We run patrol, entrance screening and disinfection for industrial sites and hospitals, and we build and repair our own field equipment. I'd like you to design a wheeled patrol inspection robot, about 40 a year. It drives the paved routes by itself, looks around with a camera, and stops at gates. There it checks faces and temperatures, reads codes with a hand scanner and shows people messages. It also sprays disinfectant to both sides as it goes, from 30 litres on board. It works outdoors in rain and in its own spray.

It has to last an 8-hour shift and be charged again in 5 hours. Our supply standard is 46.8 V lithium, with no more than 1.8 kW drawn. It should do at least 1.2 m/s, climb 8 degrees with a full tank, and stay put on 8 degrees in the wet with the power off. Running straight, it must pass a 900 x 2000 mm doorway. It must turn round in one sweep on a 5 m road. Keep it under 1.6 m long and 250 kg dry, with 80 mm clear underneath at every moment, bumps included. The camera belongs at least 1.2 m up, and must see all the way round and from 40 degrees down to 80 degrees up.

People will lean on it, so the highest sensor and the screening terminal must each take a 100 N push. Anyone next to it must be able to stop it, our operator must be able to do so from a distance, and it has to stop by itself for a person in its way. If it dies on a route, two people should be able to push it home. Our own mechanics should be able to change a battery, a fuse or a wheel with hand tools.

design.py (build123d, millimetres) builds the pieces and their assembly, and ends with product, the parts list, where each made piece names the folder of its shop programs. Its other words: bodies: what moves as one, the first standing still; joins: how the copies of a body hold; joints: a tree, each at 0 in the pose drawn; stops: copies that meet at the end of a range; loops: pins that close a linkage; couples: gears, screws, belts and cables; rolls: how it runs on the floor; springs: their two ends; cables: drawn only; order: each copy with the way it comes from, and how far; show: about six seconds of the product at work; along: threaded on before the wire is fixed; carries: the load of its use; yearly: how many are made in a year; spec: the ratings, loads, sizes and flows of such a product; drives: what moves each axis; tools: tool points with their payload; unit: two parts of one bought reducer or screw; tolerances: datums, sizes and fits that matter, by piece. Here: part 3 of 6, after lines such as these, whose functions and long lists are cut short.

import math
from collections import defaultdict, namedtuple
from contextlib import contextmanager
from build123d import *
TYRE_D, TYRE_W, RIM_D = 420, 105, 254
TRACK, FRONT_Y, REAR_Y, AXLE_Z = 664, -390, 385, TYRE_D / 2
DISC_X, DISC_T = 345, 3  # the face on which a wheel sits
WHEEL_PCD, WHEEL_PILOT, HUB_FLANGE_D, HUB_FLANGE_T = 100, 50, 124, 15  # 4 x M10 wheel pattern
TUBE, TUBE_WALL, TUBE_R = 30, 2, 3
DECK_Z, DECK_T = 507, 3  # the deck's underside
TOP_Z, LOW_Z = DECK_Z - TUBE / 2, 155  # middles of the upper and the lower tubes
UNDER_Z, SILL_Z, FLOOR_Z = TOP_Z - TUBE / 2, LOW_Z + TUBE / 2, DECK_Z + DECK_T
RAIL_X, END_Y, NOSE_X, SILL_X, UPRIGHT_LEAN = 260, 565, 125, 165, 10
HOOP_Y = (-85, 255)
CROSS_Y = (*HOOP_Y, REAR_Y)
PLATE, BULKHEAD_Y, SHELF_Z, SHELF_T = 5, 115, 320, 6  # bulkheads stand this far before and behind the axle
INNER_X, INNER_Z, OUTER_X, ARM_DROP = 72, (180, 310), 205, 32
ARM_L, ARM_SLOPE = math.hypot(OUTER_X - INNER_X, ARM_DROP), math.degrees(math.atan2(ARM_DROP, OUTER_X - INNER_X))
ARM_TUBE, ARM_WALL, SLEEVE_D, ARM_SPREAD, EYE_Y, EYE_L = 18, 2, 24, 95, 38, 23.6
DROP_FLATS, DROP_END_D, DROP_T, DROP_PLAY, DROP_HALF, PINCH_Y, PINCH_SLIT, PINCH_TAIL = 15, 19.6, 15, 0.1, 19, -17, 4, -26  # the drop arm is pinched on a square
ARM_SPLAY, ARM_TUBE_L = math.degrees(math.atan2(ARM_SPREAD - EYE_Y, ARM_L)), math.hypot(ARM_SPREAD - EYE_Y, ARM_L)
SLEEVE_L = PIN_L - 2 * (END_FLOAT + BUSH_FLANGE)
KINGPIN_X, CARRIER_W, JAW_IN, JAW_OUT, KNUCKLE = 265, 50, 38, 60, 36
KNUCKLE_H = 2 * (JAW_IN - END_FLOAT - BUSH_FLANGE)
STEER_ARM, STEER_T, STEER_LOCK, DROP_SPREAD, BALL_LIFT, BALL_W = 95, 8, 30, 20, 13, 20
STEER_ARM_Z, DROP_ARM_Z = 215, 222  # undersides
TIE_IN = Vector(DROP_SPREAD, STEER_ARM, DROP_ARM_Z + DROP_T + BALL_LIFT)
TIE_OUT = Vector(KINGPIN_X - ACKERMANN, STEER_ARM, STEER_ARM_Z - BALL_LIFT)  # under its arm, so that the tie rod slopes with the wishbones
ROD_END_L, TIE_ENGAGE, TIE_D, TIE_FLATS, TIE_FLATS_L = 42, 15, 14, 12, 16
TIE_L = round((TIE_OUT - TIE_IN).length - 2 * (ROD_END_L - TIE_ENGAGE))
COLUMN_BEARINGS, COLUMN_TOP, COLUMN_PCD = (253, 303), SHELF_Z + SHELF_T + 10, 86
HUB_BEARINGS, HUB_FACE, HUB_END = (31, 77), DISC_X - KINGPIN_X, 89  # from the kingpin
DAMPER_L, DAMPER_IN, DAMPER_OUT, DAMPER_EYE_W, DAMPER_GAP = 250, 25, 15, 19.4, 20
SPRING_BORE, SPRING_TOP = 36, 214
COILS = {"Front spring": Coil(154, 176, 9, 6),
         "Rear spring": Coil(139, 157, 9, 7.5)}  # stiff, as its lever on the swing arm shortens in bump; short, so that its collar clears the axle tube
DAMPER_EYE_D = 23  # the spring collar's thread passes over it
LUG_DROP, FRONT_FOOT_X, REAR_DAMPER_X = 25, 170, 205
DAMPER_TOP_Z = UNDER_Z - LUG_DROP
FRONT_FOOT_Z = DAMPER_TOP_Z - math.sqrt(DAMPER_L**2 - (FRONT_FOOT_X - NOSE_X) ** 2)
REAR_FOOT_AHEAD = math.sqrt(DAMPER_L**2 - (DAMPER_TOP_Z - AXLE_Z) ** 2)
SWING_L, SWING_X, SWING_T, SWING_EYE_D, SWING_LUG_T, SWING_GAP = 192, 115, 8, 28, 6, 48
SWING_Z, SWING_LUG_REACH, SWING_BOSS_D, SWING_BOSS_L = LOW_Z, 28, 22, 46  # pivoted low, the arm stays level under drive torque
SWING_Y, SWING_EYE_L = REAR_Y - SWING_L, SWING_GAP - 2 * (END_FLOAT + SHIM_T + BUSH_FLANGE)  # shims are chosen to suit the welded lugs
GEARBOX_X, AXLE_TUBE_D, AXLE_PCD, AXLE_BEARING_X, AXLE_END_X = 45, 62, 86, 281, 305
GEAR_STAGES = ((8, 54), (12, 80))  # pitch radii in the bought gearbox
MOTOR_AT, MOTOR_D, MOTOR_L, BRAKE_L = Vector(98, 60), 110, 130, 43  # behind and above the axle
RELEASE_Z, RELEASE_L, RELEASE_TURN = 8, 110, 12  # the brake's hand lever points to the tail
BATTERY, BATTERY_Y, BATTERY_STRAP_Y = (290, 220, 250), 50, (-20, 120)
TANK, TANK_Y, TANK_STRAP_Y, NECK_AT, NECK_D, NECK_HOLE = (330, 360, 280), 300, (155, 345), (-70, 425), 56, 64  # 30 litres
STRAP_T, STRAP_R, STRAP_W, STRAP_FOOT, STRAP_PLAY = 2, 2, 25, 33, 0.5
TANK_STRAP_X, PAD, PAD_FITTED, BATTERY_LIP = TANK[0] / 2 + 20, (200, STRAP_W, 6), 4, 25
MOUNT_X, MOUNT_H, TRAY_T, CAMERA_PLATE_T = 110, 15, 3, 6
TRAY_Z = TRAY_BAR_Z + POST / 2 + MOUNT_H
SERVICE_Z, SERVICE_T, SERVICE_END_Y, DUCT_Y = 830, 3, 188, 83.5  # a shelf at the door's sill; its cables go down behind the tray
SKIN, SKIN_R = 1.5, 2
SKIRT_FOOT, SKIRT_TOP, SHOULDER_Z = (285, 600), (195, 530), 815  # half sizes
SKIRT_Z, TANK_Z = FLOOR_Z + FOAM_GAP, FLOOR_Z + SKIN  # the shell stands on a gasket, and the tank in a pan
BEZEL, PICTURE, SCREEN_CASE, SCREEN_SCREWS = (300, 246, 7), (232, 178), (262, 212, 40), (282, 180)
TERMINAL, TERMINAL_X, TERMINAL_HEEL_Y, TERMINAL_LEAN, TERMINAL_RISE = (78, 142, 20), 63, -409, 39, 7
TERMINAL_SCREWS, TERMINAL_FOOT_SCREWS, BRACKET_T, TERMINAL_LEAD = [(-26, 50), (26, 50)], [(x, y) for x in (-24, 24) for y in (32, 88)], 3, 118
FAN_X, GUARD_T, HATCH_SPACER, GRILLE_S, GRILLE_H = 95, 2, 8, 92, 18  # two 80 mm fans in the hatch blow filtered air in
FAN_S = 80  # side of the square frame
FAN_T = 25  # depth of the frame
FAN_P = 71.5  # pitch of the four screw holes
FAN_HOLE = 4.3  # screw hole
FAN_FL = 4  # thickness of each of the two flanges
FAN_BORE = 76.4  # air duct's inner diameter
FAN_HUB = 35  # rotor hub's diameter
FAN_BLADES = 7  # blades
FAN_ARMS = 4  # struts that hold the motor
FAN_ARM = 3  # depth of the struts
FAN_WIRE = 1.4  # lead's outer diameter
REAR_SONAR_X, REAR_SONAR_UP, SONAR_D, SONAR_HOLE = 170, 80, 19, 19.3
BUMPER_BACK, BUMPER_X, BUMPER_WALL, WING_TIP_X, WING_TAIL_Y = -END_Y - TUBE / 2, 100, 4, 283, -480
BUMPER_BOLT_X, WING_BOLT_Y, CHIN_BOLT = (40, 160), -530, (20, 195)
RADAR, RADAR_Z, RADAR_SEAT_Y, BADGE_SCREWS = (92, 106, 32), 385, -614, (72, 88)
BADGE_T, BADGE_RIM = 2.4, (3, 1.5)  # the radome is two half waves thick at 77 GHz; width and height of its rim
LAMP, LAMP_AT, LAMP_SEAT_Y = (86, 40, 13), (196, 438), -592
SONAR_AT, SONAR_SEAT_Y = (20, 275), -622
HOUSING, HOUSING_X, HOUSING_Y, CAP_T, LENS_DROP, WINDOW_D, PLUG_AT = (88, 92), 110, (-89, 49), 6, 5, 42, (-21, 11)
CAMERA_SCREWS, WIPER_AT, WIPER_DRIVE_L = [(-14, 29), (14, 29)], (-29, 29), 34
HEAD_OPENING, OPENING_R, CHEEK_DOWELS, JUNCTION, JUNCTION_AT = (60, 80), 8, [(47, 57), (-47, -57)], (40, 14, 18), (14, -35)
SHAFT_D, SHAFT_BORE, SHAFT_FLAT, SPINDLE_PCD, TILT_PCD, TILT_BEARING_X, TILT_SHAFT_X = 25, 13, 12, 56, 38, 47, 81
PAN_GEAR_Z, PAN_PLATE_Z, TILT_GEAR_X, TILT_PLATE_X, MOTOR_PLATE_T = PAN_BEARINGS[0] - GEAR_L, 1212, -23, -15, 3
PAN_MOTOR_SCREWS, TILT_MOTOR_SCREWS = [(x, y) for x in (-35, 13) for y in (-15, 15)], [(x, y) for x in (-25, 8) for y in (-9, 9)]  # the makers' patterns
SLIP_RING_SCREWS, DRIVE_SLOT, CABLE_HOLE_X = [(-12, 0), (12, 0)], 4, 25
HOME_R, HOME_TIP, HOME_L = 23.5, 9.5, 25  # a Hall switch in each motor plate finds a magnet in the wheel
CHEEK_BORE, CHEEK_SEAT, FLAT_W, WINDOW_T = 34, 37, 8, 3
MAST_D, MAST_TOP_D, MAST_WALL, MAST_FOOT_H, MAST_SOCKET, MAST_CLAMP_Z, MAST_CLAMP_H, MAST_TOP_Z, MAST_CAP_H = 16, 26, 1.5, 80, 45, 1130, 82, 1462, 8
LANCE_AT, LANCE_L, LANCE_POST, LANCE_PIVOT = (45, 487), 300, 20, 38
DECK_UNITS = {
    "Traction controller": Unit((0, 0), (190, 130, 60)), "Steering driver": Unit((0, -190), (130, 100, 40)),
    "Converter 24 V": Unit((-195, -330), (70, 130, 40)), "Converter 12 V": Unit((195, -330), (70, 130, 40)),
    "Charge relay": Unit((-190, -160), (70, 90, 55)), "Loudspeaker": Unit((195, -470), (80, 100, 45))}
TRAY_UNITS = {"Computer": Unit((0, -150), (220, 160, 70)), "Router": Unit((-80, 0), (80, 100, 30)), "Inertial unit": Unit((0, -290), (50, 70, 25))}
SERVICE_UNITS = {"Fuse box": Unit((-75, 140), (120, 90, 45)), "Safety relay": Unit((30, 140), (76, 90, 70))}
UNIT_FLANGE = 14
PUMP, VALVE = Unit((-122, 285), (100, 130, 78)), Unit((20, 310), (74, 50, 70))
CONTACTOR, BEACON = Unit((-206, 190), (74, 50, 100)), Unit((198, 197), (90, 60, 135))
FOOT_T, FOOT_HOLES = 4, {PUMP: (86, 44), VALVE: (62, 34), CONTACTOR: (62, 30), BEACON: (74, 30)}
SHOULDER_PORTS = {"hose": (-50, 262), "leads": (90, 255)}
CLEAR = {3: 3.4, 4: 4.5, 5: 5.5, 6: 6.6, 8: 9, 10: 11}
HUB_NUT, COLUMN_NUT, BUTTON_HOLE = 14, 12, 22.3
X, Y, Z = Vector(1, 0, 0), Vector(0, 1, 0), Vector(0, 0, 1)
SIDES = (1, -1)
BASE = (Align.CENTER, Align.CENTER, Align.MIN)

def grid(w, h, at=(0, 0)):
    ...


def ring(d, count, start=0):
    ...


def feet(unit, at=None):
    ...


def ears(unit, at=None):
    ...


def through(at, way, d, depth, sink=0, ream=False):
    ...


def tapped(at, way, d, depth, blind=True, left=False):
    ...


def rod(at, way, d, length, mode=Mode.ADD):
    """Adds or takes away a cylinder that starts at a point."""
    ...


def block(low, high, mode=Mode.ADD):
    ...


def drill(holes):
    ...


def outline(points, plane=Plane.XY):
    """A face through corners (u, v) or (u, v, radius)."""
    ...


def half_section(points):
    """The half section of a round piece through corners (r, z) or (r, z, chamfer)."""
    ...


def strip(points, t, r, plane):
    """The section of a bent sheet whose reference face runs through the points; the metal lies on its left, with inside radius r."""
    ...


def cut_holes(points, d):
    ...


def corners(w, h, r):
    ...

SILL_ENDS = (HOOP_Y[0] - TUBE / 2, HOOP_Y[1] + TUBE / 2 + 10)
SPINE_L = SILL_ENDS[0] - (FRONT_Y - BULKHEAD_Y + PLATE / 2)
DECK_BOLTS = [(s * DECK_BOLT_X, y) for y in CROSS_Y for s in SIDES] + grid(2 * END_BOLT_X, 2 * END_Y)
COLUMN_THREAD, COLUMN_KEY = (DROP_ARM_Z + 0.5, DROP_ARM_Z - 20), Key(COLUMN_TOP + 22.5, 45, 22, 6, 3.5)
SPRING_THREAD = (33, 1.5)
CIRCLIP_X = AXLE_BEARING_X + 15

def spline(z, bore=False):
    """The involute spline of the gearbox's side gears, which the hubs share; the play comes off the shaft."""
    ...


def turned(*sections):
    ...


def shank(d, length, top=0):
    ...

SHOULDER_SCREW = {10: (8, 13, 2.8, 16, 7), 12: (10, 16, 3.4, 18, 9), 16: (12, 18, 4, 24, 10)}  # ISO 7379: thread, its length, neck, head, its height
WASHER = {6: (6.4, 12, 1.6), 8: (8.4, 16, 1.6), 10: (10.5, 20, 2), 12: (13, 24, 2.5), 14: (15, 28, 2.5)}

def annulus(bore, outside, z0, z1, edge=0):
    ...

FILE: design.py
def make_rim():
    seat, disc = RIM_D / 2, DISC_X - TRACK / 2
    barrel = [(seat + 12.9, 40.5, 1), (seat + 12.9, 37.5), (seat, 37.5), (seat, 20), (seat - 11, 13), (seat - 11, -13), (seat, -20), (seat, -37.5),
              (seat + 12.9, -37.5), (seat + 12.9, -40.5, 1),
              (seat - 2.5, -40.5, 2), (seat - 2.5, -21.5), (seat - 13.5, -14.5), (seat - 13.5, 14.5), (seat - 2.5, 21.5), (seat - 2.5, 40.5, 2)]
    web = [(WHEEL_PILOT / 2 + 0.1, disc), (70, disc), (80, disc + 10), (92, disc + 10), (seat - 12, -2), (seat - 12, 2.5), (93.5, disc + 10 + DISC_T),
           (78.5, disc + 10 + DISC_T), (68.5, disc + DISC_T), (WHEEL_PILOT / 2 + 0.1, disc + DISC_T)]
    with BuildPart() as rim:
        revolve(half_section(barrel), Axis.Z)
        revolve(half_section(web), Axis.Z)
        drill([through((x, y, disc), Z, CLEAR[10], DISC_T) for x, y in ring(WHEEL_PCD, 4, 45)])
        rod((seat - 6, 0, 16), Vector(-0.7, 0, 0.7), 7, 30)  # valve
    return rim.part


def damper_eye(z):
    rod((0, -DAMPER_EYE_W / 2, z), Y, DAMPER_EYE_D, DAMPER_EYE_W)
    rod((0, -DAMPER_EYE_W / 2, z), Y, 10.02, DAMPER_EYE_W, Mode.SUBTRACT)


PISTON = (95, 105)


def make_damper_tube():
    low, high, r = PISTON[0] - DAMPER_IN, PISTON[1] + DAMPER_OUT, SPRING_THREAD[0] / 2
    with BuildPart() as tube:
        revolve(half_section([(0, 8), (8, 8), (8, 22), (r, 30), (r, high + 25, 2), (6.05, high + 25), (6.05, high), (13.55, high), (13.55, low), (0, low)]),
                Axis.Z)
        damper_eye(0)
    return tube.part


def make_damper_rod():
    seat = SPRING_TOP
    with BuildPart() as piston:
        revolve(half_section([(0, PISTON[0]), (13.5, PISTON[0]), (13.5, PISTON[1]), (6, PISTON[1]), (6, seat - 22), (13, seat - 22, 3), (13, seat - 4),
                              (17.7, seat - 4), (17.7, seat), (25, seat), (25, seat + 3), (8, seat + 10), (8, DAMPER_L - 8), (0, DAMPER_L - 8)]), Axis.Z)
        damper_eye(DAMPER_L)
    return piston.part


def make_rod_end():
    """The stud points to -z; the bolt runs along y."""
    with BuildPart() as end:
        rod((0, -4.5, 0), Y, 27, 9)
        revolve(half_section([*shank(8, ROD_END_L, -17), (4.4, -11), (0, -11)]), Axis.Z)
        Sphere(9.5, mode=Mode.SUBTRACT)
    return end.part


def make_rod_end_ball():
    """Its necks let the eye lean 25 degrees."""
    with BuildPart() as ball:
        Sphere(9.44)
        rod((0, -BALL_W / 2, 0), Y, 11, BALL_W)
        rod((0, -BALL_W / 2, 0), Y, 8, BALL_W, Mode.SUBTRACT)
    return ball.part


def make_steering_gearbox():
    """z = 0 sits on the column housing."""
    with BuildPart() as case:
        revolve(half_section([(17.1, -4), (20.98, -4, 0.5), (20.98, 0), (50, 0), (50, 8), (36, 8), (36, 104, 2), (0, 104), (0, 80), (30.1, 80), (30.1, 54),
                              (17.1, 54)]), Axis.Z)
        drill([through((x, y, 0), Z, CLEAR[6], 8) for x, y in ring(COLUMN_PCD, 4)])
    return case.part


def make_steering_output():
    r, half = COLUMN_KEY.shaft / 2, COLUMN_KEY.width / 2
    with BuildPart() as carrier:
        revolve(half_section([(r + 0.01, -3, 0.5), (17, -3), (17, 54.2), (30, 54.2), (30, 79.8), (0, 79.8), (0, 53), (r + 0.01, 53)]), Axis.Z)
        block((0, -half, -3), (r + 2.8, half, 53), Mode.SUBTRACT)  # DIN 6885 keyway
    return carrier.part


def make_steering_motor():
    with BuildPart() as motor:
        extrude(outline([(x, y, 8) for x, y in ((-30, -30), (30, -30), (30, 30), (-30, 30))], Plane.XY.offset(104)), 85)
        rod((0, 0, 189), Z, 56, 28)  # encoder
        block((-12, 20, 172), (12, 36, 188))  # plug
    return motor.part


def make_encoder_ring():
    return turned(annulus(20, 26, 0, COLUMN_BEARINGS[0] - DROP_ARM_Z - DROP_T), annulus(26, 36, 5, 14))


def make_encoder_reader():
    with BuildPart() as reader:
        block((-11, -28.5, -10), (11, -18.6, 0))
        drill([through((s * 8, -25, 0), -Z, CLEAR[3], 10) for s in SIDES])
    return reader.part


LAY_A, LAY_B = (sum(stage) for stage in GEAR_STAGES)
LAYSHAFT_AT = MOTOR_AT.normalized().rotate(Axis.Z, -math.degrees(math.acos((LAY_B**2 + MOTOR_AT.length**2 - LAY_A**2) / (2 * LAY_B * MOTOR_AT.length)))) * LAY_B
MOTOR_BOLTS = [MOTOR_AT + MOTOR_AT.normalized().rotate(Axis.Z, a) * 65 for a in (-115, -50, 35, 115)]


def make_gearbox_case():
    """The origin is the middle of the axle, z to the left."""
    with BuildPart() as case:
        with BuildSketch():
            for at, r in (((0, 0), 88), (LAYSHAFT_AT, 62), (MOTOR_AT, 76)):
                with Locations(at):
                    Circle(r)
        extrude(amount=35, both=True)
        rod(-Z * GEARBOX_X, Z, 112, 2 * GEARBOX_X)
        rod(MOTOR_AT, Z, 150, GEARBOX_X)
        rod(MOTOR_AT + Y * 70 - Z * 15, Y, 12, 16)  # breather
        for at, d, z0, z1 in (((0, 0), 164, -24, -2), ((0, 0), 60.2, -26, 26), ((0, 0), 34.2, -GEARBOX_X, GEARBOX_X), (LAYSHAFT_AT, 112, 2, 22),
                              (LAYSHAFT_AT, 26, -23.5, 3), (LAYSHAFT_AT, 17.1, -32.2, 32.2), (MOTOR_AT, 18, 2.5, 24), (MOTOR_AT, 26.1, 23.8, GEARBOX_X)):
            rod(Vector(at) + Z * z0, Z, d, z1 - z0, Mode.SUBTRACT)
        for s in SIDES:
            rod((0, 0, s * GEARBOX_X), -s * Z, AXLE_TUBE_D + 0.05, 4.5, Mode.SUBTRACT)
        rod(MOTOR_AT + Z * GEARBOX_X, -Z, 60.05, 3.5, Mode.SUBTRACT)
        drill(UNIT_HOLES["Gearbox case"])
    return case.part


def make_differential():
    return turned([(17.05, -25.8), (30, -25.8), (30, -22), (GEAR_STAGES[1][1] - 0.1, -22), (GEAR_STAGES[1][1] - 0.1, -4), (30, -4), (30, 25.8), (17.05, 25.8),
                   (17.05, 16.2), (24.1, 16.2), (24.1, 5.8), (0, 5.8), (0, -5.8), (24.1, -5.8), (24.1, -16.2), (17.05, -16.2)])


def make_side_gear():
    with BuildPart() as gear:
        revolve(half_section([(0, 6), (24, 6), (24, 16), (17, 16), (17, 44), (0, 44)]), Axis.Z)
        extrude(spline(8, bore=True), 36, dir=Z, mode=Mode.SUBTRACT)
    return gear.part


def make_layshaft():
    wheel, small = GEAR_STAGES[0][1] - 0.1, GEAR_STAGES[1][0] - 0.1
    return turned([(0, -32), (8.5, -32), (8.5, -23), (small, -23), (small, 4), (wheel, 4), (wheel, 20), (8.5, 20), (8.5, 32), (0, 32)])


def make_input_pinion():
    with BuildPart() as gear:
        revolve(half_section([(0, 3), (GEAR_STAGES[0][0] - 0.1, 3), (GEAR_STAGES[0][0] - 0.1, 24), (13, 24), (13, 41), (7, 41), (7, 26), (0, 26)]), Axis.Z)
        block((0, -2.5, 26), (9.3, 2.5, 41), Mode.SUBTRACT)
    return gear.part


def make_motor_stator():
    """z = 0 is the flange, on the motor's axis."""
    r = MOTOR_D / 2
    with BuildPart() as stator:
        revolve(half_section([(8.55, -3), (30, -3), (30, 0), (r, 0), (r, MOTOR_L, 4), (8.55, MOTOR_L), (8.55, MOTOR_L - 15.8), (30.5, MOTOR_L - 15.8),
                              (30.5, 15.8), (8.55, 15.8)]), Axis.Z)
        for z in range(24, 112, 10):
            revolve(half_section(annulus(MOTOR_D - 8, MOTOR_D + 2, z, z + 5)), Axis.Z, mode=Mode.SUBTRACT)  # cooling ribs
        for at in MOTOR_BOLTS:
            out = (at - MOTOR_AT).normalized()
            rod(at - MOTOR_AT, Z, 18, 10)
            rod(out * (r + 2), Z, 20, 10)
        block((-30, 40, 40), (14, 70, 95))  # terminal box
        drill([through(at - MOTOR_AT, Z, CLEAR[6], 10) for at in MOTOR_BOLTS])
    return stator.part


def make_motor_rotor():
    with BuildPart() as rotor:
        revolve(half_section([(0, -18), (7, -18), (7, -3.5), (8.5, -3.5), (8.5, 16), (30, 16), (30, MOTOR_L - 16), (8.5, MOTOR_L - 16), (8.5, MOTOR_L),
                              (7, MOTOR_L), (7, MOTOR_L + BRAKE_L + 14), (0, MOTOR_L + BRAKE_L + 14)]), Axis.Z)
        block((0, -2.5, -17), (9, 2.5, -5))  # key
    return rotor.part


def make_brake():
    with BuildPart() as brake:
        revolve(half_section([(14, 0), (51.5, 0), (51.5, BRAKE_L, 2), (14, BRAKE_L), (14, 13.1), (40, 13.1), (40, 4.9), (14, 4.9)]), Axis.Z)
        drill([through((0, s * 51.5, RELEASE_Z), -s * Y, 6.1, 8.5) for s in SIDES])
    return brake.part


def make_brake_lever():
    """Its yoke lifts the armature off the disc, and latches there."""
    with BuildPart() as lever:
        with BuildSketch(Plane.XY.offset(RELEASE_Z - 5)):
            Circle(59)
            Circle(55, mode=Mode.SUBTRACT)
            with Locations((-46, 0)):
                Rectangle(80, 120, mode=Mode.SUBTRACT)
        extrude(amount=10)
        for s in SIDES:
            rod((0, s * 57, RELEASE_Z), -s * Y, 6, 13.9)
        rod((57, 0, RELEASE_Z), X, 8, RELEASE_L - 57)
        rod((RELEASE_L, 0, RELEASE_Z), -X, 16, 30)
    return lever.part


def make_brake_disc():
    return turned(annulus(14, 26, 2, 20), annulus(26, 77, 5, 13))


def make_motor_encoder():
    return turned([(19, 0), (30, 0), (30, 22, 3), (0, 22), (0, 16), (19, 16)])


def make_motor_encoder_ring():
    return turned(annulus(14, 36, 3, 12))


# ---------------------------------------------------------------- Bought: electrics, sprayer and cameras
BOXES = {**DECK_UNITS, **TRAY_UNITS, **SERVICE_UNITS}
BOX_Z = {name: z for units, z in ((DECK_UNITS, FLOOR_Z), (TRAY_UNITS, TRAY_Z + TRAY_T), (SERVICE_UNITS, SERVICE_Z + SERVICE_T)) for name in units}
UNIT_HOLES = {
    "Filter frame": [tapped((x, y, 0), Z, 4, 8, False) for x, y in grid(FAN_P, FAN_P)],
    "Gearbox case": [*(tapped((x, y, s * GEARBOX_X), -s * Z, 8, 13) for s in SIDES for x, y in ring(AXLE_PCD, 4, 45)),
                     *(tapped(at + Z * GEARBOX_X, -Z, 6, 12) for at in MOTOR_BOLTS)],
    "Display": [tapped((x, y, 0), Z, 4, 5, False) for x, y in grid(*SCREEN_SCREWS)],
    "Face terminal": [tapped((x, y, 0), Z, 4, 7) for x, y in TERMINAL_SCREWS],
    "Headlamp": [tapped((s * 30, 0, 0), Z, 4, 7, False) for s in SIDES],
    "Pan motor": [tapped((x, y, 0), -Z, 4, 6) for x, y in PAN_MOTOR_SCREWS],
    "Tilt motor": [tapped((x, y, 0), -Z, 3, 5.5) for x, y in TILT_MOTOR_SCREWS],
    "Slip ring": [tapped((x, y, 0), -Z, 3, 5, False) for x, y in SLIP_RING_SCREWS],
    "Day camera": [tapped((x, y, 0), -Z, 3, 7) for x, y in CAMERA_SCREWS], "Thermal camera": [tapped((x, y, 0), -Z, 3, 7) for x, y in CAMERA_SCREWS],
    "Radio stop": [tapped((20, 0, 20), -X, 4, 13, False)],
}


def slab(w, h, r, z, height, mode=Mode.ADD, at=(0, 0)):
    extrude(outline(corners(w, h, r), Plane.XY.shift_origin(at).offset(z)), height, mode=mode)


def make_box_unit(name):
    """A closed unit with two flanges, ribs and a plain bar for the sockets on its top."""
    w, l, h = BOXES[name].size
    with BuildPart() as unit:
        slab(w, l, 4, 0, FOOT_T)
        slab(w, l - 2 * UNIT_FLANGE, 4, 0, h - 8)
        block((-w / 2 + 6, -8, h - 8), (w / 2 - 6, 8, h))
        for k in range(int((l / 2 - UNIT_FLANGE - 10) // 8)):
            for s in SIDES:
                block((-w / 2 + 4, s * (14 + 8 * k) - 1.5, h - 8), (w / 2 - 4, s * (14 + 8 * k) + 1.5, h - 3))
        drill([through((x, y, 0), Z, CLEAR[5], FOOT_T) for x, y in feet(BOXES[name], (0, 0))])
    return unit.part


def make_battery():
    with BuildPart() as pack:
        Box(*BATTERY, align=BASE)
        fillet(pack.edges(), 8)
        for x in (100, -100, 60, -60):
            rod((x, 0, BATTERY[2]), Z, 22, 10)  # sockets for plus, minus, the monitor and charging
    return pack.part


def unit_foot(unit):
    slab(*unit.size[:2], 6, 0, FOOT_T)
    drill([through((x, y, 0), Z, CLEAR[4], FOOT_T) for x, y in ears(unit, (0, 0))])


def make_contactor():
    h = CONTACTOR.size[2]
    with BuildPart() as contactor:
        unit_foot(CONTACTOR)
        block((-8, -22, FOOT_T), (8, 22, h - 40))
        rod((0, -25, h - 24), Y, 48, 110)
        for x in (-11, 11):
            rod((x, 85, h - 24), Y, 8, 12)
    return contactor.part


def make_contactor_boot():
    """Covers the studs, and grips the contactor and its three cables."""
    z = CONTACTOR.size[2] - 24
    with BuildPart() as boot:
        rod((0, 75, z), Y, 52, 30)
        rod((0, 75, z), Y, 47.6, 28, Mode.SUBTRACT)
        drill([through((x, 103, z), Y, d + 0.2, 2) for x, d in ((-11, 8), (11, 8), (19, 4))])
    return boot.part


def make_beacon_base():
    with BuildPart() as base:
        unit_foot(BEACON)
        rod((0, 0, FOOT_T), Z, 56, 64 - FOOT_T)
    return base.part

def make_beacon_lens():
    return turned([(28, 54), (30.5, 54), (30.5, BEACON.size[2], 10), (0, BEACON.size[2]), (0, BEACON.size[2] - 2.5), (28, BEACON.size[2] - 2.5, 9)])


NECK_TOP, DIP_TOP = 940 - TANK_Z, SHOULDER_Z + 21 - TANK_Z


def make_tank():
    neck = Vector(NECK_AT) - Y * TANK_Y
    with BuildPart() as tank:
        Box(*TANK, align=BASE)
        fillet(tank.edges(), 25)
        with BuildPart(mode=Mode.SUBTRACT) as room:
            with Locations((0, 0, 4)):
                Box(*(v - 8 for v in TANK), align=BASE)
            fillet(room.edges(), 21)
        block((-TANK[0] / 2 + 2, -2, 60), (TANK[0] / 2 - 2, 2, 200))  # baffle
        for x in (TANK[0] / 2 - 1, -TANK[0] / 2 - 5):  # raised panels between the straps hold it fore and aft
            block((x, TANK_STRAP_Y[0] + STRAP_W / 2 + 1 - TANK_Y, 30), (x + 6, TANK_STRAP_Y[1] - STRAP_W / 2 - 1 - TANK_Y, 110))
        rod(neck + Z * (TANK[2] - 2), Z, NECK_D, NECK_TOP - TANK[2] + 2)
        rod(neck + Z * (TANK[2] - 6), Z, NECK_D - 8, NECK_TOP, Mode.SUBTRACT)
        outlet = Vector(SHOULDER_PORTS["hose"]) - Y * TANK_Y
        rod(outlet + Z * 14, Z, 12, DIP_TOP - 14)  # dip tube with strainer; its hose joint lies outside the shell
        rod(outlet + Z * 14, Z, 8, DIP_TOP, Mode.SUBTRACT)
        rod((0, -95, TANK[2] - 2), Z, 20, 16)  # level switch
    return tank.part


def make_tank_cap():
    return turned([(0, 0), (NECK_D / 2, 0), (NECK_D / 2, -18), (33, -18), (33, 8, 4), (0, 8)])


def make_pump():
    _, l, h = PUMP.size
    with BuildPart() as pump:
        unit_foot(PUMP)
        slab(64, l, 8, FOOT_T, 10)
        rod((0, -l / 2, h - 34), Y, 68, l - 40)
        block((-36, l / 2 - 42, 13), (36, l / 2, h - 4))
        rod((-46, l / 2 - 20, 50), X, 12, 92)  # push-in ports
    return pump.part


def make_valve():
    with BuildPart() as valve:
        unit_foot(VALVE)
        slab(50, 50, 6, FOOT_T, 30 - FOOT_T)
        rod((0, 0, 30), Z, 36, VALVE.size[2] - 30)
        for x in (-12, 12):
            rod((x, 25, 20), Y, 12, 12)
        rod((-25, 0, 20), -X, 12, 12)
    return valve.part


LANCE_RISE = 28


def make_lance():
    """Along x; its lug turns about y on the post."""
    with BuildPart() as lance:
        add(Pos(0, -3, LANCE_RISE) * Rot(0, 90, 0) * Solid.revolve(half_section([(0, -30), (5, -30), (5, -15), (11, -10), (12, 60), (9, 115), (5, 120),
                (5, LANCE_L - 40), (10, LANCE_L - 34), (12, LANCE_L - 22), (22, LANCE_L - 8), (20, LANCE_L), (4, LANCE_L), (0, LANCE_L - 6)]), 360, Axis.Z))
        extrude(outline([(-11, -11, 9), (11, -11, 9), (11, LANCE_RISE), (-9, LANCE_RISE)], Plane.XZ), 6)
        drill([through((0, 0, 0), -Y, CLEAR[6], 6)])
    return lance.part


def make_display():
    with BuildPart() as display:
        slab(*BEZEL[:2], 5, 0, BEZEL[2])
        slab(*SCREEN_CASE[:2], 3, 0, -SCREEN_CASE[2])
        slab(*(v + 2.4 for v in PICTURE), 1, BEZEL[2], -2, Mode.SUBTRACT)
        drill(UNIT_HOLES["Display"])
    return display.part


def pane(w, h):
    with BuildPart() as glass:
        slab(w, h, 1, 0, 1)
    return glass.part


def make_display_glass():
    return pane(*PICTURE)


TERMINAL_PICTURE, TERMINAL_PICTURE_UP = (56, 92), TERMINAL_RISE + 76


def make_face_terminal():
    w, h, t = TERMINAL
    with BuildPart() as terminal:
        slab(w, h, 8, 0, t, at=(0, TERMINAL_RISE + h / 2))
        chamfer(terminal.edges().group_by(Axis.Z)[-1], 2)
        slab(*(v + 2.4 for v in TERMINAL_PICTURE), 1, t, -1, Mode.SUBTRACT, (0, TERMINAL_PICTURE_UP))
        drill([*(through((x, TERMINAL_RISE + h - 11, t), -Z, 7, 1.5) for x in (-9, 9)), through((0, TERMINAL_RISE + 15, t), -Z, 14, 1),
               *UNIT_HOLES["Face terminal"]])
    return terminal.part


def make_terminal_glass():
    return pane(*TERMINAL_PICTURE)


def make_scanner():
    level = lambda z, y, w, l: outline([(x * w / 2, y + v * l / 2, 10) for x, v in ((-1, -1), (1, -1), (1, 1), (-1, 1))], Plane.XY.offset(z))
    across = lambda y, w, z0, z1: outline([(x * w / 2, z, 0.4 * (z1 - z0)) for x, z in ((-1, z0), (1, z0), (1, z1), (-1, z1))], Plane.XZ.offset(-y))
    with BuildPart() as scanner:
        loft([level(0, 0, 32, 42), level(85, 0, 32, 42), level(125, -6, 33, 44), level(168, -18, 36, 54)], ruled=True)
        loft([across(42, 40, 158, 182), across(0, 54, 154, 187), across(-50, 66, 152, 188), across(-74, 70, 148, 189)])
        extrude(across(-74, 56, 156, 181), -8, mode=Mode.SUBTRACT)  # window
        block((-6, -44, 118), (6, -20, 156))  # trigger
    return scanner.part


def make_button_body():
    return turned([(0, -13), (11, -13), (11, 0), (14.75, 0), (14.75, 11, 1), (9.1, 11), (9.1, 5), (0, 5)])


def make_stop_head():
    return turned([(0, 10.2), (9.1, 10.2), (9.1, 20), (15, 20, 1), (15, 31), (12, 36), (6, 39), (0, 39)])


def make_isolator_switch():
    """Comes through the panel from behind."""
    with BuildPart() as switch:
        slab(30, 38, 3, -SKIN, -45)
        rod((0, 0, -SKIN), Z, 22, SKIN + 10)
        rod((0, 0, 10), Z, 8, 12)
    return switch.part


def make_isolator_nut():
    return turned(annulus(22, 29.5, 0, 10, 0.5))


def make_isolator_knob():
    with BuildPart() as knob:
        rod((0, 0, 11), Z, 26, 12)
        slab(36, 10, 4, 23, 20)
        rod((0, 0, 11), Z, 7.92, 11, Mode.SUBTRACT)
    return knob.part


def make_button_nut():
    with BuildPart() as nut:
        revolve(half_section(annulus(22, 29, -8, -2)), Axis.Z)
        with PolarLocations(14.5, 12):
            Cylinder(1.45, 20, mode=Mode.SUBTRACT)
    return nut.part


def make_button_contacts():
    with BuildPart() as contacts:
        slab(29.5, 29.5, 2, -13, -6)
        with Locations((0, 0, -33)), GridLocations(10, 0, 2, 1):
            Box(9.7, 38, 28)
        with Locations((0, 0, -39)), GridLocations(10, 38, 2, 2):
            Box(4.5, 12, 4.5, mode=Mode.SUBTRACT)  # wire mouths
        with Locations((0, 0, -46.5)), GridLocations(10, 28, 2, 2):
            Cylinder(3.25, 1, mode=Mode.SUBTRACT)
    return contacts.part


def make_charge_socket():
    return turned([(0, -24), (9, -24, 1), (9, -13), (11, -13), (11, 0), (15, 0), (15, 12, 2), (0, 12)])


def make_aerial():
    with BuildPart() as aerial:
        revolve(half_section([*shank(6, 8), (6, 0), (6, 16, 1), (0, 16)]), Axis.Z)
        rod((0, 0, 10), Y, 9, 48)
    return aerial.part


def make_flat_aerial():
    with BuildPart() as aerial:
        slab(24, 60, 3, 0, 2)
    return aerial.part


def plug_in_sensor(lens):
    return turned([(0, -22), (SONAR_D / 2, -22, 1), (SONAR_D / 2, 0), (11.5, 0), (11.5, lens, 1), (7, lens), (7, lens - 0.5), (0, lens - 0.5)])


def make_sonar():
    return plug_in_sensor(2)


def make_rear_camera():
    return plug_in_sensor(16)


def make_radar():
    with BuildPart() as radar:
        slab(*RADAR[:2], 6, 0, RADAR[2])
        drill([through((x, y, 0), Z, CLEAR[4], RADAR[2]) for x, y in grid(*BADGE_SCREWS)])
    return radar.part


def make_headlamp():
    with BuildPart() as lamp:
        slab(*LAMP[:2], 8, 0, LAMP[2])
        with Locations((0, 0, LAMP[2])), GridLocations(19, 18, 4, 2):
            Cone(4, 8, 4, align=(Align.CENTER, Align.CENTER, Align.MAX), mode=Mode.SUBTRACT)
        drill(UNIT_HOLES["Headlamp"])
    return lamp.part


def make_fan_frame():
    with BuildPart() as frame:
        with BuildSketch(Plane.XY, Plane.XY.offset(FAN_T - FAN_FL)):
            RectangleRounded(FAN_S, FAN_S, (FAN_S - FAN_P) * 0.42)
        extrude(amount=FAN_FL)
        with Locations(*level(grid(FAN_P, FAN_P), FAN_T / 2)):
            Cylinder(4, FAN_T)  # closed corners bear the screws
        with Locations((0, 0, FAN_T / 2)):
            Cylinder(FAN_S / 2 - 0.2, FAN_T)
            Cylinder(FAN_BORE / 2, FAN_T, mode=Mode.SUBTRACT)
        with Locations((0, 0, FAN_ARM / 2)):
            Cylinder(FAN_HUB / 2, FAN_ARM)  # motor's base, with the circuit board inside
        reach = (FAN_BORE + 1 - FAN_HUB) / 2 + 1
        for k in range(FAN_ARMS):
            with Locations(Location((0, 0, 0), (0, 0, 360 / FAN_ARMS * k - 90)) * Location((FAN_HUB / 2 - 1 + reach / 2, 0, FAN_ARM / 2))):
                Box(reach, 2 * FAN_WIRE + 1.4, FAN_ARM)
        with Locations(*[(x, y, FAN_T / 2) for x in (-FAN_P / 2, FAN_P / 2) for y in (-FAN_P / 2, FAN_P / 2)]):
            Cylinder(FAN_HOLE / 2, FAN_T, mode=Mode.SUBTRACT)
        with Locations((0, -FAN_HUB / 2 + 1 - FAN_S / 2, FAN_WIRE / 2)):
            Box(2 * FAN_WIRE + 0.1, FAN_S, FAN_WIRE + 0.1, mode=Mode.SUBTRACT)  # the leads' channel, out through the flange
    return frame.part


def make_fan_rotor():
    low, high = FAN_ARM + 0.4, FAN_T - 0.5
    tall, tip = high - low - 0.8, FAN_BORE / 2 - 0.012 * FAN_S - 0.1
    with BuildPart() as blade:
        for r, lean in ((FAN_HUB / 2 - 0.6, 48), (tip + 2, 28)):
            c, s = math.cos(math.radians(lean)), math.sin(math.radians(lean))
            half = tall / s / 2 * 0.94
            with BuildSketch(Plane((r, 0, (low + high) / 2), (0, c, s), (1, 0, 0))):
                with BuildLine():
                    ThreePointArc((-half, 0), (0, half * 0.14 + 0.5 + FAN_S / 150), (half, 0))
                    ThreePointArc((half, 0), (0, half * 0.14), (-half, 0))
                make_face()
        loft()
        with Locations((0, 0, (low + high) / 2)):
            Cylinder(tip, high - low, mode=Mode.INTERSECT)
    with BuildPart() as rotor:
        with Locations((0, 0, (low + high) / 2)):
            Cylinder(FAN_HUB / 2, high - low)
        fillet(rotor.edges().group_by(Axis.Z)[-1], FAN_HUB * 0.04)
        for k in range(FAN_BLADES):
            add(blade.part.rotate(Axis.Z, 360 / FAN_BLADES * k))
    return rotor.part


def make_fan_guard():
    with BuildPart() as guard:
        with BuildSketch():
            RectangleRounded(FAN_S, FAN_S, 4)
            for r in (38, 31, 24):
                Circle(r, mode=Mode.SUBTRACT)
                Circle(r - 5.5)
            for turn in (0, 90):
                Rectangle(78, 2, rotation=turn)
            cut_holes(grid(FAN_P, FAN_P), CLEAR[4])
        extrude(amount=GUARD_T)
    return guard.part


def make_filter_frame():
    with BuildPart() as frame:
        slab(GRILLE_S - 4, GRILLE_S - 4, 4, 0, 2)
        for x, y in grid(FAN_P, FAN_P):
            rod((x, y, 0), Z, 9, 8)
        drill([through((0, 0, 0), Z, FAN_S - 4, 2), *UNIT_HOLES["Filter frame"]])
    return frame.part


def make_filter_mat():
    with BuildPart() as mat:
        slab(GRILLE_S - 4, GRILLE_S - 4, 4, 2, 8)
        drill([through((x, y, 2), Z, 9, 8) for x, y in grid(FAN_P, FAN_P)])
    return mat.part


def make_filter_grille():
    """Clips over the frame; its louvres shed rain and spray. y points down."""
    half = GRILLE_S / 2 - 2
    with BuildPart() as grille:
        slab(GRILLE_S, GRILLE_S, 6, 0, GRILLE_H)
        slab(2 * half, 2 * half, 4, 0, GRILLE_H, Mode.SUBTRACT)
        for y in range(-41, 34, 8):
            extrude(outline([(y - 1, 10), (y + 1, 10), (y + 9, GRILLE_H), (y + 7, GRILLE_H)], Plane.YZ), half + 1, both=True)
    return grille.part


def worm_motor(name, length, w, h, end, can, can_l, boss, shaft):
    with BuildPart() as motor:
        slab(length, w, 3, 0, -h, at=(end - length / 2, 0))
        rod((end - length, 0, -h / 2 - 0.2), -X, can, can_l)
        rod((0, 0, 0), Z, boss, 1)
        rod((0, 0, 1), -Z, shaft + 0.06, h - 2, Mode.SUBTRACT)
        rod((0, 0, -8), -Z, 16.2, 8.2, Mode.SUBTRACT)
        drill(UNIT_HOLES[name])
    return motor.part


def worm_motor_shaft(d, out, flat):
    with BuildPart() as shaft:
        rod((0, 0, -20), Z, d - 0.02, out + 20)
        rod((0, 0, -8.1), -Z, 16, 8)
        block((flat, -5, out - 11), (5, 5, out), Mode.SUBTRACT)
    return shaft.part


def make_pan_motor():
    return worm_motor("Pan motor", 58, 40, 33, 18, 31.5, 60, 13, 8)


def make_pan_motor_shaft():
    return worm_motor_shaft(8, 15, 3)


def make_tilt_motor():
    return worm_motor("Tilt motor", 46, 32, 25, 14.5, 24.4, 38, 10, 6)


def make_tilt_motor_shaft():
    return worm_motor_shaft(6, 14, 2.5)


def make_slip_ring():
    with BuildPart() as capsule:
        slab(32, 16, 5, 0, -5)
        rod((0, 0, 0), -Z, 16, 28)
        rod((0, 0, 0), -Z, 8.1, 24, Mode.SUBTRACT)
        drill(UNIT_HOLES["Slip ring"])
    return capsule.part


def make_slip_ring_rotor():
    """Two lugs lie in the spindle's slot, so that the ring comes out without tools."""
    r, half = SHAFT_BORE / 2 - 0.15, DRIVE_SLOT / 2 - 0.05
    with BuildPart() as rotor:
        revolve(half_section([(0, -23.8), (4, -23.8), (4, 0.2), (r, 0.2), (r, 20, 0.5), (0, 20)]), Axis.Z)
        block((-half, -9, MOTOR_PLATE_T + 1), (half, 9, PAN_GEAR_Z - PAN_PLATE_Z + DRIVE_SLOT - 0.5))
    return rotor.part


def make_head_junction():
    """Keyed four-way sockets; their plugs are 6 mm across and pass the spindle, the bush and the tilt shaft."""
    with BuildPart() as junction:
        slab(*JUNCTION[:2], 2, 0, JUNCTION[2])
    return junction.part


def make_home_sensor():
    return turned([*shank(5, HOME_L), (0, 0)])


def make_magnet():
    return turned([(0, 0), (2, 0, 0.2), (2, 3, 0.2), (0, 3)])


def camera(name, length):
    """z = 0 lies against the front plate."""
    with BuildPart() as core:
        slab(48, 66, 4, 0, -length, at=(0, 3))
        drill([through((0, -LENS_DROP, 0), -Z, 30, 3), through((0, -LENS_DROP, 0), -Z, 16, 6), *UNIT_HOLES[name]])
    return core.part


def make_day_camera():
    return camera("Day camera", 76)


def make_thermal_camera():
    return camera("Thermal camera", 60)


def make_window():
    return turned([(0, 0), (WINDOW_D / 2, 0), (WINDOW_D / 2, WINDOW_T), (0, WINDOW_T)])


def make_wiper_drive():
    """Screws into the front plate from behind."""
    return turned([(0, -WIPER_DRIVE_L), (4.5, -WIPER_DRIVE_L, 0.5), (4.5, 0), (3, 0), (3, CAP_T, 0.4), (1.53, CAP_T), (1.53, -5.95), (3.05, -5.95),
                   (3.05, -10.05), (0, -10.05)])


def make_wiper_spindle():
    return turned([(0, -10), (3, -10), (3, -6), (1.5, -6), (1.5, CAP_T + 6, 0.3), (0, CAP_T + 6)])


def make_wiper():
    with BuildPart() as wiper:
        rod((0, 0, 0.5), Z, 10, 6.5)
        block((-2, -50, 4), (2, 0, 7))
        block((1, -62, 0), (4, -22, 5))  # rubber blade
        rod((0, 0, 0), Z, 2.96, 6, Mode.SUBTRACT)  # grips the knurled spindle
    return wiper.part


def make_radio_stop():
    with BuildPart() as receiver:
        revolve(half_section(annulus(MAST_D + 0.2, 44, 0, 88, 3)), Axis.Z)
        block((20, -6, 14), (23, 6, 26), Mode.SUBTRACT)
        drill(UNIT_HOLES["Radio stop"])
    return receiver.part


BALL_HEAD_H = 42


def make_ball_head():
    return turned([*shank(6, 10), (11, 0), (11, 8), (14, 13), (14, 24), (6, 31), (6, BALL_HEAD_H - 4), (14, BALL_HEAD_H - 4), (14, BALL_HEAD_H),
                   (3, BALL_HEAD_H), (3, BALL_HEAD_H + 8), (0, BALL_HEAD_H + 8)])


def make_laser_scanner():
    return turned([(3, 0), (45, 0, 3), (45, 22), (43, 22), (43, 58), (45, 58), (45, 72, 5), (0, 72), (0, 10), (3, 10)])


FLAG_POLE_L = 235


def make_flag_pole():
    return turned([*shank(6, 10), (5, 0), (5, 4), (3, 4), (3, FLAG_POLE_L - 5), (4.5, FLAG_POLE_L - 3), (0, FLAG_POLE_L + 5)])


def make_flag():
    """Hangs in folds from its sleeve."""
    with BuildPart() as flag:
        extrude(strip([(-75, 34), (-42, 17), (-20, 30), (0, 17), (24, 30), (52, 18)], 0.6, 6, Plane.XY.offset(-110)), 340)
        extrude(outline([(-2, FLAG_POLE_L - 8), (-72, 45), (-12, -20), (12, -98), (40, -62), (24, 120), (6, FLAG_POLE_L - 8)], Plane.XZ), -50,
                mode=Mode.INTERSECT)
        block((-0.3, 3.2, 90), (0.3, 18.4, FLAG_POLE_L - 10))
        revolve(half_section(annulus(6, 7.4, 90, FLAG_POLE_L - 10)), Axis.Z)
    return flag.part


# ---------------------------------------------------------------- Where each copy sits, what it moves with, and the order of assembly
# Screws without a lock nut get medium thread locker, which also seals those that pass into the head.
# The pan base, the tilt hubs' flanges, the roof pods, the filter frames and the screws in the tank's pan are bedded in silicone, which isn't drawn
places, bodies, joins, order = defaultdict(list), defaultdict(list, frame=[]), [], []
benches = [order]


def seat(at, z=Z, x=None):
    return Location(Plane(at, x_dir=x, z_dir=z))


def axis_of(place):
    return Plane(place).z_dir


def copy_of(name, place, body="frame"):
    places[name].append(place)
    bodies[body].append(copy := f"{name}-{len(places[name])}")
    return copy


def step(copies, way=Z, travel=40, path=None):
    benches[-1].append({"put": list(copies), **({"path": path} if path else {"from": way, "travel": travel})})
    return copies


def put(name, place, way=Z, travel=40, body="frame", path=None, **joined):
    """One copy, brought in from a direction; joined names the copies that it is welded, pressed or glued to."""
    copy, = step([copy_of(name, place, body)], way, travel, path)
    joins.extend([copy, other, how] for how, others in joined.items() for other in ([others] if isinstance(others, str) else others))
    return copy


def fit(name, place, travel=40, body="frame", **joined):
    """One copy that comes in along its own axis."""
    return put(name, place, axis_of(place), travel, body, **joined)


def fasten(name, points, way, body="frame", travel=None, path=None):
    """Screws, nuts or washers that bear at the points and come from one direction."""
    length = int(name.rpartition("x")[2]) if name.rpartition("x")[2].isdigit() else 0
    return step([copy_of(name, seat(p, way), body) for p in points], way, travel or length + 20, path)


def press_nuts(name, points, way, sheet, travel=None):
    joins.extend([nut, sheet, "press"] for nut in fasten(name, points, way, travel=travel))


def sleeves(points, way, size=TUBE):
    fasten(f"Crush sleeve {size - TUBE_WALL:g}", points, way, travel=size)


def key_place(key):
    return Pos(key.shaft / 2 - key.deep, 0, key.middle)


def level(points, z):
    return [Vector(p[0], p[1], z) for p in points]


def on(place, points, z=0):
    return [Plane(place).from_local_coords((p[0], p[1], z)) for p in points]


@contextmanager
def aside(name, way=Z, travel=100, path=None):
    """What is put inside is built on the bench, then brought in as one."""
    benches.append([])
    yield
    steps = benches.pop()
    benches[-1].append({"group": name, "steps": steps})
    step(["@" + name], way, travel, path)


def bearing(number, place, way, shaft_body, bore_body, bore):
    inner, outer = step([copy_of(f"Inner ring {number}", place, shaft_body), copy_of(f"Outer ring {number}", place, bore_body)], way, 45)
    joins.append([outer, bore, "press"])
    return inner


def pivot(d, length, at, way, body):
    """A shoulder screw centred on a point, with its lock nut."""
    m = SHOULDER_SCREW[d][0]
    fasten(f"Shoulder screw {d}x{length}", [at - way * length / 2], way, body)
    lock(m, at - way * length / 2, -way, body)


def lock(d, at, way, body="frame", washer=True):
    if washer:
        fasten(f"Washer M{d}", [at], way, body)
    fasten(f"Lock nut M{d}", [at + way * WASHER[d][2] * washer], way, body)


HAND = {1: "left", -1: "right"}


def weld_frame():
    rails = [put(f"{HAND[s].title()} rail", Pos(s * RAIL_X, 0, TOP_Z)) for s in SIDES]
    ends = [put("End member", Pos(0, -s * END_Y, TOP_Z) * Rot(0, 0, 90 + 90 * s), weld=rails) for s in SIDES]
    crosses = [put("Cross member", Pos(0, y, TOP_Z), weld=rails) for y in CROSS_Y]
    noses = [put("Nose rail", Pos(s * NOSE_X, (HOOP_Y[0] - END_Y) / 2 - 30, TOP_Z), weld=[ends[0], crosses[0]]) for s in SIDES]
    sills = []
    for s in SIDES:
        legs = [put("Upright", Pos(s * SILL_X, y, SILL_Z) * Rot(0, 0, 90 - 90 * s) * Rot(0, UPRIGHT_LEAN, 0), -Z, weld=cross) for y,
                cross in zip(HOOP_Y, crosses)]
        sills.append(put("Sill", Pos(s * SILL_X, 0, LOW_Z), -Z, weld=legs))
    ties = [put("Sill tie", Pos(0, y, LOW_Z), -Z, weld=sills) for y in (HOOP_Y[0], SWING_Y - SWING_LUG_REACH - TUBE / 2)]
    walls = [put(name, seat((0, FRONT_Y + y + PLATE / 2, 0), -Y, X), -Z, weld=noses) for name,
             y in (("Front bulkhead", -BULKHEAD_Y), ("Rear bulkhead", BULKHEAD_Y))]
    put("Steering shelf", Pos(0, FRONT_Y, SHELF_Z), X, 160, weld=walls)
    put("Spine", Pos(0, SILL_ENDS[0] - SPINE_L / 2, LOW_Z), -Z, 50, weld=[*walls, ties[0]])
    for s, nose, sill in zip(SIDES, noses, sills):
        for side in SIDES:
            gap = side * (DAMPER_GAP + PLATE) / 2
            put("Damper lug", seat((s * NOSE_X, FRONT_Y + gap, DAMPER_TOP_Z), Y, X), -Z, weld=nose)
            put("Damper lug", seat((s * REAR_DAMPER_X + gap, REAR_Y, DAMPER_TOP_Z), X, -Y), -Z, weld=crosses[2])
        put("Swing lug", seat((s * (SWING_X - (SWING_GAP + SWING_LUG_T) / 2), SWING_Y, SWING_Z), X, -Z), Y, weld=ties[1])
        fit("Swing boss", seat((s * (SWING_X + SWING_GAP / 2), SWING_Y, SWING_Z), s * X), 60, weld=sill)
    for y, tube in zip((*CROSS_Y, -END_Y, END_Y), crosses + ends):
        joins.extend([nut, tube, "crimp"] for nut in fasten("Rivet nut M6", level([p for p in DECK_BOLTS if p[1] == y], DECK_Z), Z))


def fit_steering_column():
    column, (low, high) = Pos(0, FRONT_Y, 0), COLUMN_BEARINGS
    with aside("steering column", Z, 320):
        housing = put("Column housing", column)
        bearing(6004, column * Pos(0, 0, high), Z, "steering", "frame", housing)
        put("Column spacer", column * Pos(0, 0, low + 12), -Z, 60, "steering")
        bearing(6004, column * Pos(0, 0, low), -Z, "steering", "frame", housing)
        shaft = put("Steering shaft", column, Z, 130, "steering")
        put("Key 6x45", column * key_place(COLUMN_KEY), X, 50, "steering", press=shaft)
        put("Encoder ring", column * Pos(0, 0, DROP_ARM_Z + DROP_T), -Z, 45, "steering")
        put("Encoder reader", column * Pos(0, 0, low), -Z, 45)
        fasten("Cap screw M3x16", on(column, [(-8, -25), (8, -25)], low - 10), -Z)
    top = column * Pos(0, 0, COLUMN_TOP)
    step([copy_of("Steering gearbox", top), copy_of("Steering motor", top), copy_of("Steering output", top, "steering")], Z, 200)
    fasten("Cap screw M6x25", on(top, ring(COLUMN_PCD, 4), 8), Z, travel=250)
    put("Drop arm", column * Pos(0, 0, DROP_ARM_Z), body="steering", path=[-Z * 37, X * 320], clamp=shaft)
    lock(COLUMN_NUT, Vector(0, FRONT_Y, DROP_ARM_Z), -Z, "steering")
    fasten("Cap screw M8x35", on(column, [(DROP_HALF, PINCH_Y)], DROP_ARM_Z + DROP_T / 2), X, "steering")


dampers = {}


def fit_damper(name, foot, top, pin, spring, path):
    place = seat(foot, top - foot, pin.cross(top - foot))
    up, collar = axis_of(place), SPRING_TOP - COILS[spring].fitted
    with aside(name, path=path):
        tube, piston = step([copy_of("Damper tube", place, name + " tube"), copy_of("Damper rod", place, name + " rod")])
        coil_spring = put(spring, place * Pos(0, 0, collar), -up, 240)
        put("Spring collar", place * Pos(0, 0, collar), -up, collar + 20, name + " tube")
        fit("Set screw M4x8", place * seat((SPRING_THREAD[0] / 2 + 8, 0, collar - 6), X), 20, name + " tube")
    pivot(10, 30, top, pin, "frame")
    dampers[name] = dict(foot=foot, top=top, pin=pin, up=up, tube=tube, rod=piston, spring=coil_spring, collar=collar)


def fit_front_corner(s):
    hand, out = HAND[s], X * s
    here = lambda x, z, y=0: Vector(s * x, FRONT_Y + y, z)
    for which, z in zip(("lower", "upper"), INNER_Z):
        body, arm = f"{hand} {which} arm", Pos(here(INNER_X, z)) * Rot(0, 0, 90 - 90 * s) * Rot(0, ARM_SLOPE, 0)
        with aside(body, out, 260):
            sleeve = put("Wishbone sleeve", arm * Rot(90, 0, 0), body=body)
            eyes = []
            for side in SIDES:
                along = arm * Pos(0, side * ARM_SPREAD, 0) * Rot(0, 0, -side * ARM_SPLAY) * Rot(side * 90, 0, 0)
                tube = put("Wishbone tube", along, Plane(arm).x_dir, body=body, weld=sleeve)
                eyes.append(put("Wishbone eye", arm * Pos(ARM_L, side * EYE_Y, 0) * Rot(90, 0, 0), Plane(arm).x_dir, body=body, weld=tube))
            for side, eye in zip(SIDES, eyes):
                fit("Bush 16", arm * seat((0, side * SLEEVE_L / 2, 0), side * Y), 20, body, press=sleeve)
                fit("Bush 12", arm * seat((ARM_L, side * (EYE_Y - EYE_L / 2), 0), -side * Y), 20, body, press=eye)
            fit("Wishbone pin", seat(here(INNER_X, z), Y), 240)
        for side in SIDES:
            fasten("Hex bolt M10x20", [here(INNER_X, z, side * (BULKHEAD_Y + PLATE / 2))], side * Y)
    carrier, knuckle, wheel = f"{hand} carrier", f"{hand} knuckle", f"front {hand} wheel"
    fit_damper(f"front {hand} damper", here(FRONT_FOOT_X, FRONT_FOOT_Z), here(NOSE_X, DAMPER_TOP_Z), -Y, "Front spring", [out * 200])
    centre = here(KINGPIN_X, AXLE_Z)
    put("Carrier", seat(centre, -s * Y, out), out, 140, carrier)
    pivot(10, CARRIER_W, here(FRONT_FOOT_X, FRONT_FOOT_Z), Y, carrier)
    for z in INNER_Z:
        pivot(12, 100, here(OUTER_X, z - ARM_DROP), -Y, carrier)
    axle = seat(centre, out, Y)
    with aside(knuckle, out, 100):
        boss = put("Knuckle", Pos(centre), body=knuckle)
        put("Stub axle", axle, out, body=knuckle, weld=boss)
        put("Steering arm", seat(here(KINGPIN_X, STEER_ARM_Z + STEER_T * (s < 0)), s * Z, out), Y, body=knuckle, weld=boss)
        for side in SIDES:
            fit("Bush 16", seat(centre + Z * side * KNUCKLE_H / 2, side * Z), 20, knuckle, press=boss)
    pivot(16, 2 * JAW_OUT, centre, Z, carrier)

    inner, outer = here(TIE_IN.X, TIE_IN.Z, TIE_IN.Y), here(TIE_OUT.X, TIE_OUT.Z, TIE_OUT.Y)
    line, tie = (outer - inner).normalized(), f"{hand} tie rod"
    with aside(tie, path=[out * 8, line * 21, -Z * 15, line * 400]):
        put("Tie rod", seat((inner + outer) / 2, line, Y), body=tie)
        for at, body, way, end, nut in ((inner, "steering", -1, "Left-hand rod end", "Left-hand nut"), (outer, knuckle, 1, "Rod end", "Thin nut M8")):
            with aside(f"{tie} end {way + 1}", line * way, 25):
                step([copy_of(end, seat(at, line * way, Y), tie), copy_of(f"{end} ball", Pos(at) * Rot(90, 0, 0), body)])
                fasten(nut, [(inner + outer) / 2 + line * way * (TIE_L / 2 + 4)], -line * way, tie)
    put("Ball spacer", Pos(inner - Z * BALL_LIFT), body="steering", path=[-Y * 35, out * 330])
    fasten("Hex bolt M8x50", [inner + Z * BALL_W / 2], Z, "steering", travel=400)
    fasten("Lock nut M8", [inner - Z * (BALL_LIFT + DROP_T)], -Z, "steering", path=[-Z * 14, -Y * 35, out * 330])
    put("Ball spacer", Pos(outer + Z * BALL_W / 2), Y, 40, knuckle)
    fasten("Hex bolt M8x45", [outer + Z * (BALL_LIFT + STEER_T)], Z, knuckle)
    lock(8, outer - Z * BALL_W / 2, -Z, knuckle, washer=False)

    with aside(f"{hand} hub", out, 100):
        hub = put("Front hub", axle * Pos(0, 0, HUB_FACE), body=wheel)
        bearing(6203, axle * Pos(0, 0, HUB_BEARINGS[0]), -out, knuckle, wheel, hub)
        put("Hub spacer", axle * Pos(0, 0, HUB_BEARINGS[0] + 12), out, 60, knuckle)
        bearing(6203, axle * Pos(0, 0, HUB_BEARINGS[1]), out, knuckle, wheel, hub)
    lock(HUB_NUT, centre + out * HUB_END, out, knuckle)


def fit_rear_axle():
    middle = Vector(0, REAR_Y, AXLE_Z)
    case = seat(middle, X, Y)
    motor = case * Pos(MOTOR_AT + Z * GEARBOX_X)
    with aside("rear axle", path=[Y * 130, -Z * 300]):
        step([copy_of("Gearbox case", case, "swing arm"), copy_of("Differential", case, "differential"),
              copy_of("Layshaft", case * Pos(LAYSHAFT_AT), "layshaft"), copy_of("Input pinion", case * Pos(MOTOR_AT), "motor rotor"),
              *(copy_of("Side gear", seat(middle, s * X, Y), f"rear {HAND[s]} wheel") for s in SIDES)])
        tail, end = motor * Pos(0, 0, MOTOR_L), motor * Pos(0, 0, MOTOR_L + BRAKE_L)
        step([copy_of("Motor stator", motor, "swing arm"), copy_of("Motor rotor", motor, "motor rotor"), copy_of("Brake", tail, "swing arm"),
              copy_of("Brake disc", tail, "motor rotor"), copy_of("Brake lever", tail, "brake lever"),
              copy_of("Motor encoder", end, "swing arm"), copy_of("Motor encoder ring", end, "motor rotor")], X, 40)
        fasten("Cap screw M6x20", on(case, [tuple(p) for p in MOTOR_BOLTS], GEARBOX_X + 10), X, "swing arm", 230)
        for s in SIDES:
            out, wheel = X * s, f"rear {HAND[s]} wheel"
            at = lambda z: seat(middle + out * z, out, Y)
            eye_at = Vector(s * SWING_X, SWING_Y, SWING_Z)
            with aside(f"{HAND[s]} axle half", out, 40):
                tube = put("Axle tube", at(0), body="swing arm")
                put("Axle flange", at(GEARBOX_X), -out, 30, "swing arm", weld=tube)
                plate = put("Trailing plate", seat(middle + out * SWING_X, X, Y), out, 190, "swing arm", weld=tube)
                eye = put("Swing eye", seat(eye_at, out), out, 50, "swing arm", weld=plate)
                for side in SIDES:
                    put("Axle lug", seat(middle + out * (REAR_DAMPER_X + side * (DAMPER_GAP + PLATE) / 2), X, Y), -Y, body="swing arm", weld=tube)
                for side in SIDES:
                    fit("Bush 16", seat(eye_at + X * side * SWING_EYE_L / 2, side * X), 20, "swing arm", press=eye)
            fasten("Cap screw M8x20", on(at(GEARBOX_X + SWING_T), ring(AXLE_PCD, 4, 45)), out, "swing arm", 280)
            with aside(f"{HAND[s]} half shaft", out, 310):
                shaft = put("Half shaft", at(0), body=wheel)
                joins.append([bearing(6205, at(AXLE_BEARING_X), out, wheel, "swing arm", tube), shaft, "press"])
            put("Circlip", at(CIRCLIP_X), out, 90, "swing arm", snap=tube)
            put("Axle seal", at(AXLE_END_X - 6.8), out, 90, "swing arm", press=tube)
            put("Rear hub", at(DISC_X), out, 90, wheel)
            fit("Thick washer", at(KINGPIN_X + HUB_END), body=wheel)
            lock(HUB_NUT, middle + out * (KINGPIN_X + HUB_END + 5), out, wheel, washer=False)
    for s in SIDES:
        for side in SIDES:
            put("Shim ring", seat((s * SWING_X + side * SWING_GAP / 2, SWING_Y, SWING_Z), -side * X), -Z, 50)
        pivot(16, SWING_LUG_T + SWING_GAP + SWING_BOSS_L, Vector(s * (SWING_X + (SWING_BOSS_L - SWING_LUG_T) / 2), SWING_Y, SWING_Z), s * X, "frame")
        foot = Vector(s * REAR_DAMPER_X, REAR_Y - REAR_FOOT_AHEAD, AXLE_Z)
        fit_damper(f"rear {HAND[s]} damper", foot, Vector(s * REAR_DAMPER_X, REAR_Y, DAMPER_TOP_Z), s * X, "Rear spring", [-Y * 26 - Z * 4, X * s * 200])
        pivot(10, 30, foot, s * X, "swing arm")


def fit_strap(name, y, floor, height, travel, nuts=()):
    with aside(f"{name.lower()} {len(places[name]) + 1}", Z, travel):
        band = put(name, Pos(0, y, floor))
        if nuts:
            press_nuts("Clinch nut M6", [(x, y, floor + STRAP_T) for x in nuts], Z, band)
        put("Strap pad", Pos(0, y, floor + height + PAD_FITTED - PAD[2]), -Z, height + 10, glue=band)


def fit_battery():
    tray_top, bolts = SILL_Z + DECK_T, [(s * SILL_X, y) for s in SIDES for y in BATTERY_STRAP_Y]
    sleeves(level(bolts, SILL_Z), Z)
    put("Battery tray", Pos(0, BATTERY_Y, SILL_Z), X, 480)
    with aside("battery", X, 480):
        put("Battery", Pos(0, BATTERY_Y, tray_top))
        for y in BATTERY_STRAP_Y:
            fit_strap("Battery strap", y, tray_top, BATTERY[2], 280, (-SILL_X, SILL_X))
    fasten("Cap screw M6x40", level(bolts, LOW_Z - TUBE / 2), -Z)


def fit_bumper():
    bolts, chin = [Vector(s * x, BUMPER_BACK, TOP_Z) for s in SIDES for x in BUMPER_BOLT_X], [Vector(s * CHIN_BOLT[0], FRONT_Y - BULKHEAD_Y - PLATE / 2 - 10,
            CHIN_BOLT[1]) for s in SIDES]
    sleeves(bolts, -Y)
    with aside("bumper nose", -Y, 140):
        nose = put("Bumper nose", Pos())
        press_nuts("Insert M6", [(s * BUMPER_BOLT_X[0], BUMPER_BACK, TOP_Z) for s in SIDES], Y, nose)
        for s in SIDES:
            fit("Sonar", seat((s * SONAR_AT[0], SONAR_SEAT_Y, SONAR_AT[1]), -Y), glue=nose)
        radar = seat((0, RADAR_SEAT_Y, RADAR_Z), -Y, X)
        fit("Radar", radar, 50)
        fit("Badge plate", radar * Pos(0, 0, RADAR[2]))
        fasten("Button screw M4x45", on(radar, grid(*BADGE_SCREWS), RADAR[2] + BADGE_T), -Y)
        fasten("Lock nut M4", on(radar, grid(*BADGE_SCREWS), -BUMPER_WALL), Y)
    fasten("Washer M6", chin, -Y, travel=90)
    fasten("Button screw M6x20", [p - Y * WASHER[6][2] for p in chin], -Y, travel=110)
    for s in SIDES:
        sleeves([(s * (RAIL_X + TUBE / 2), WING_BOLT_Y, TOP_Z)], s * X)
        with aside(f"{HAND[s]} wing", -Y, 120):
            shell = put(f"{HAND[s].title()} wing", Pos())
            press_nuts("Insert M6", [(s * BUMPER_BOLT_X[1], BUMPER_BACK, TOP_Z)], Y, shell)
            lamp = seat((s * LAMP_AT[0], LAMP_SEAT_Y, LAMP_AT[1]), -Y, X)
            fit("Headlamp", lamp, 60)
            fasten("Button screw M4x10", on(lamp, [(-30, 0), (30, 0)], -BUMPER_WALL), Y)
        fasten("Button screw M6x50", [(s * WING_TIP_X, WING_BOLT_Y, TOP_Z)], s * X)
        lock(6, Vector(s * (RAIL_X - TUBE / 2), WING_BOLT_Y, TOP_Z), -s * X, washer=False)
    fasten("Hex bolt M6x40", [p + Y * TUBE for p in bolts], Y)
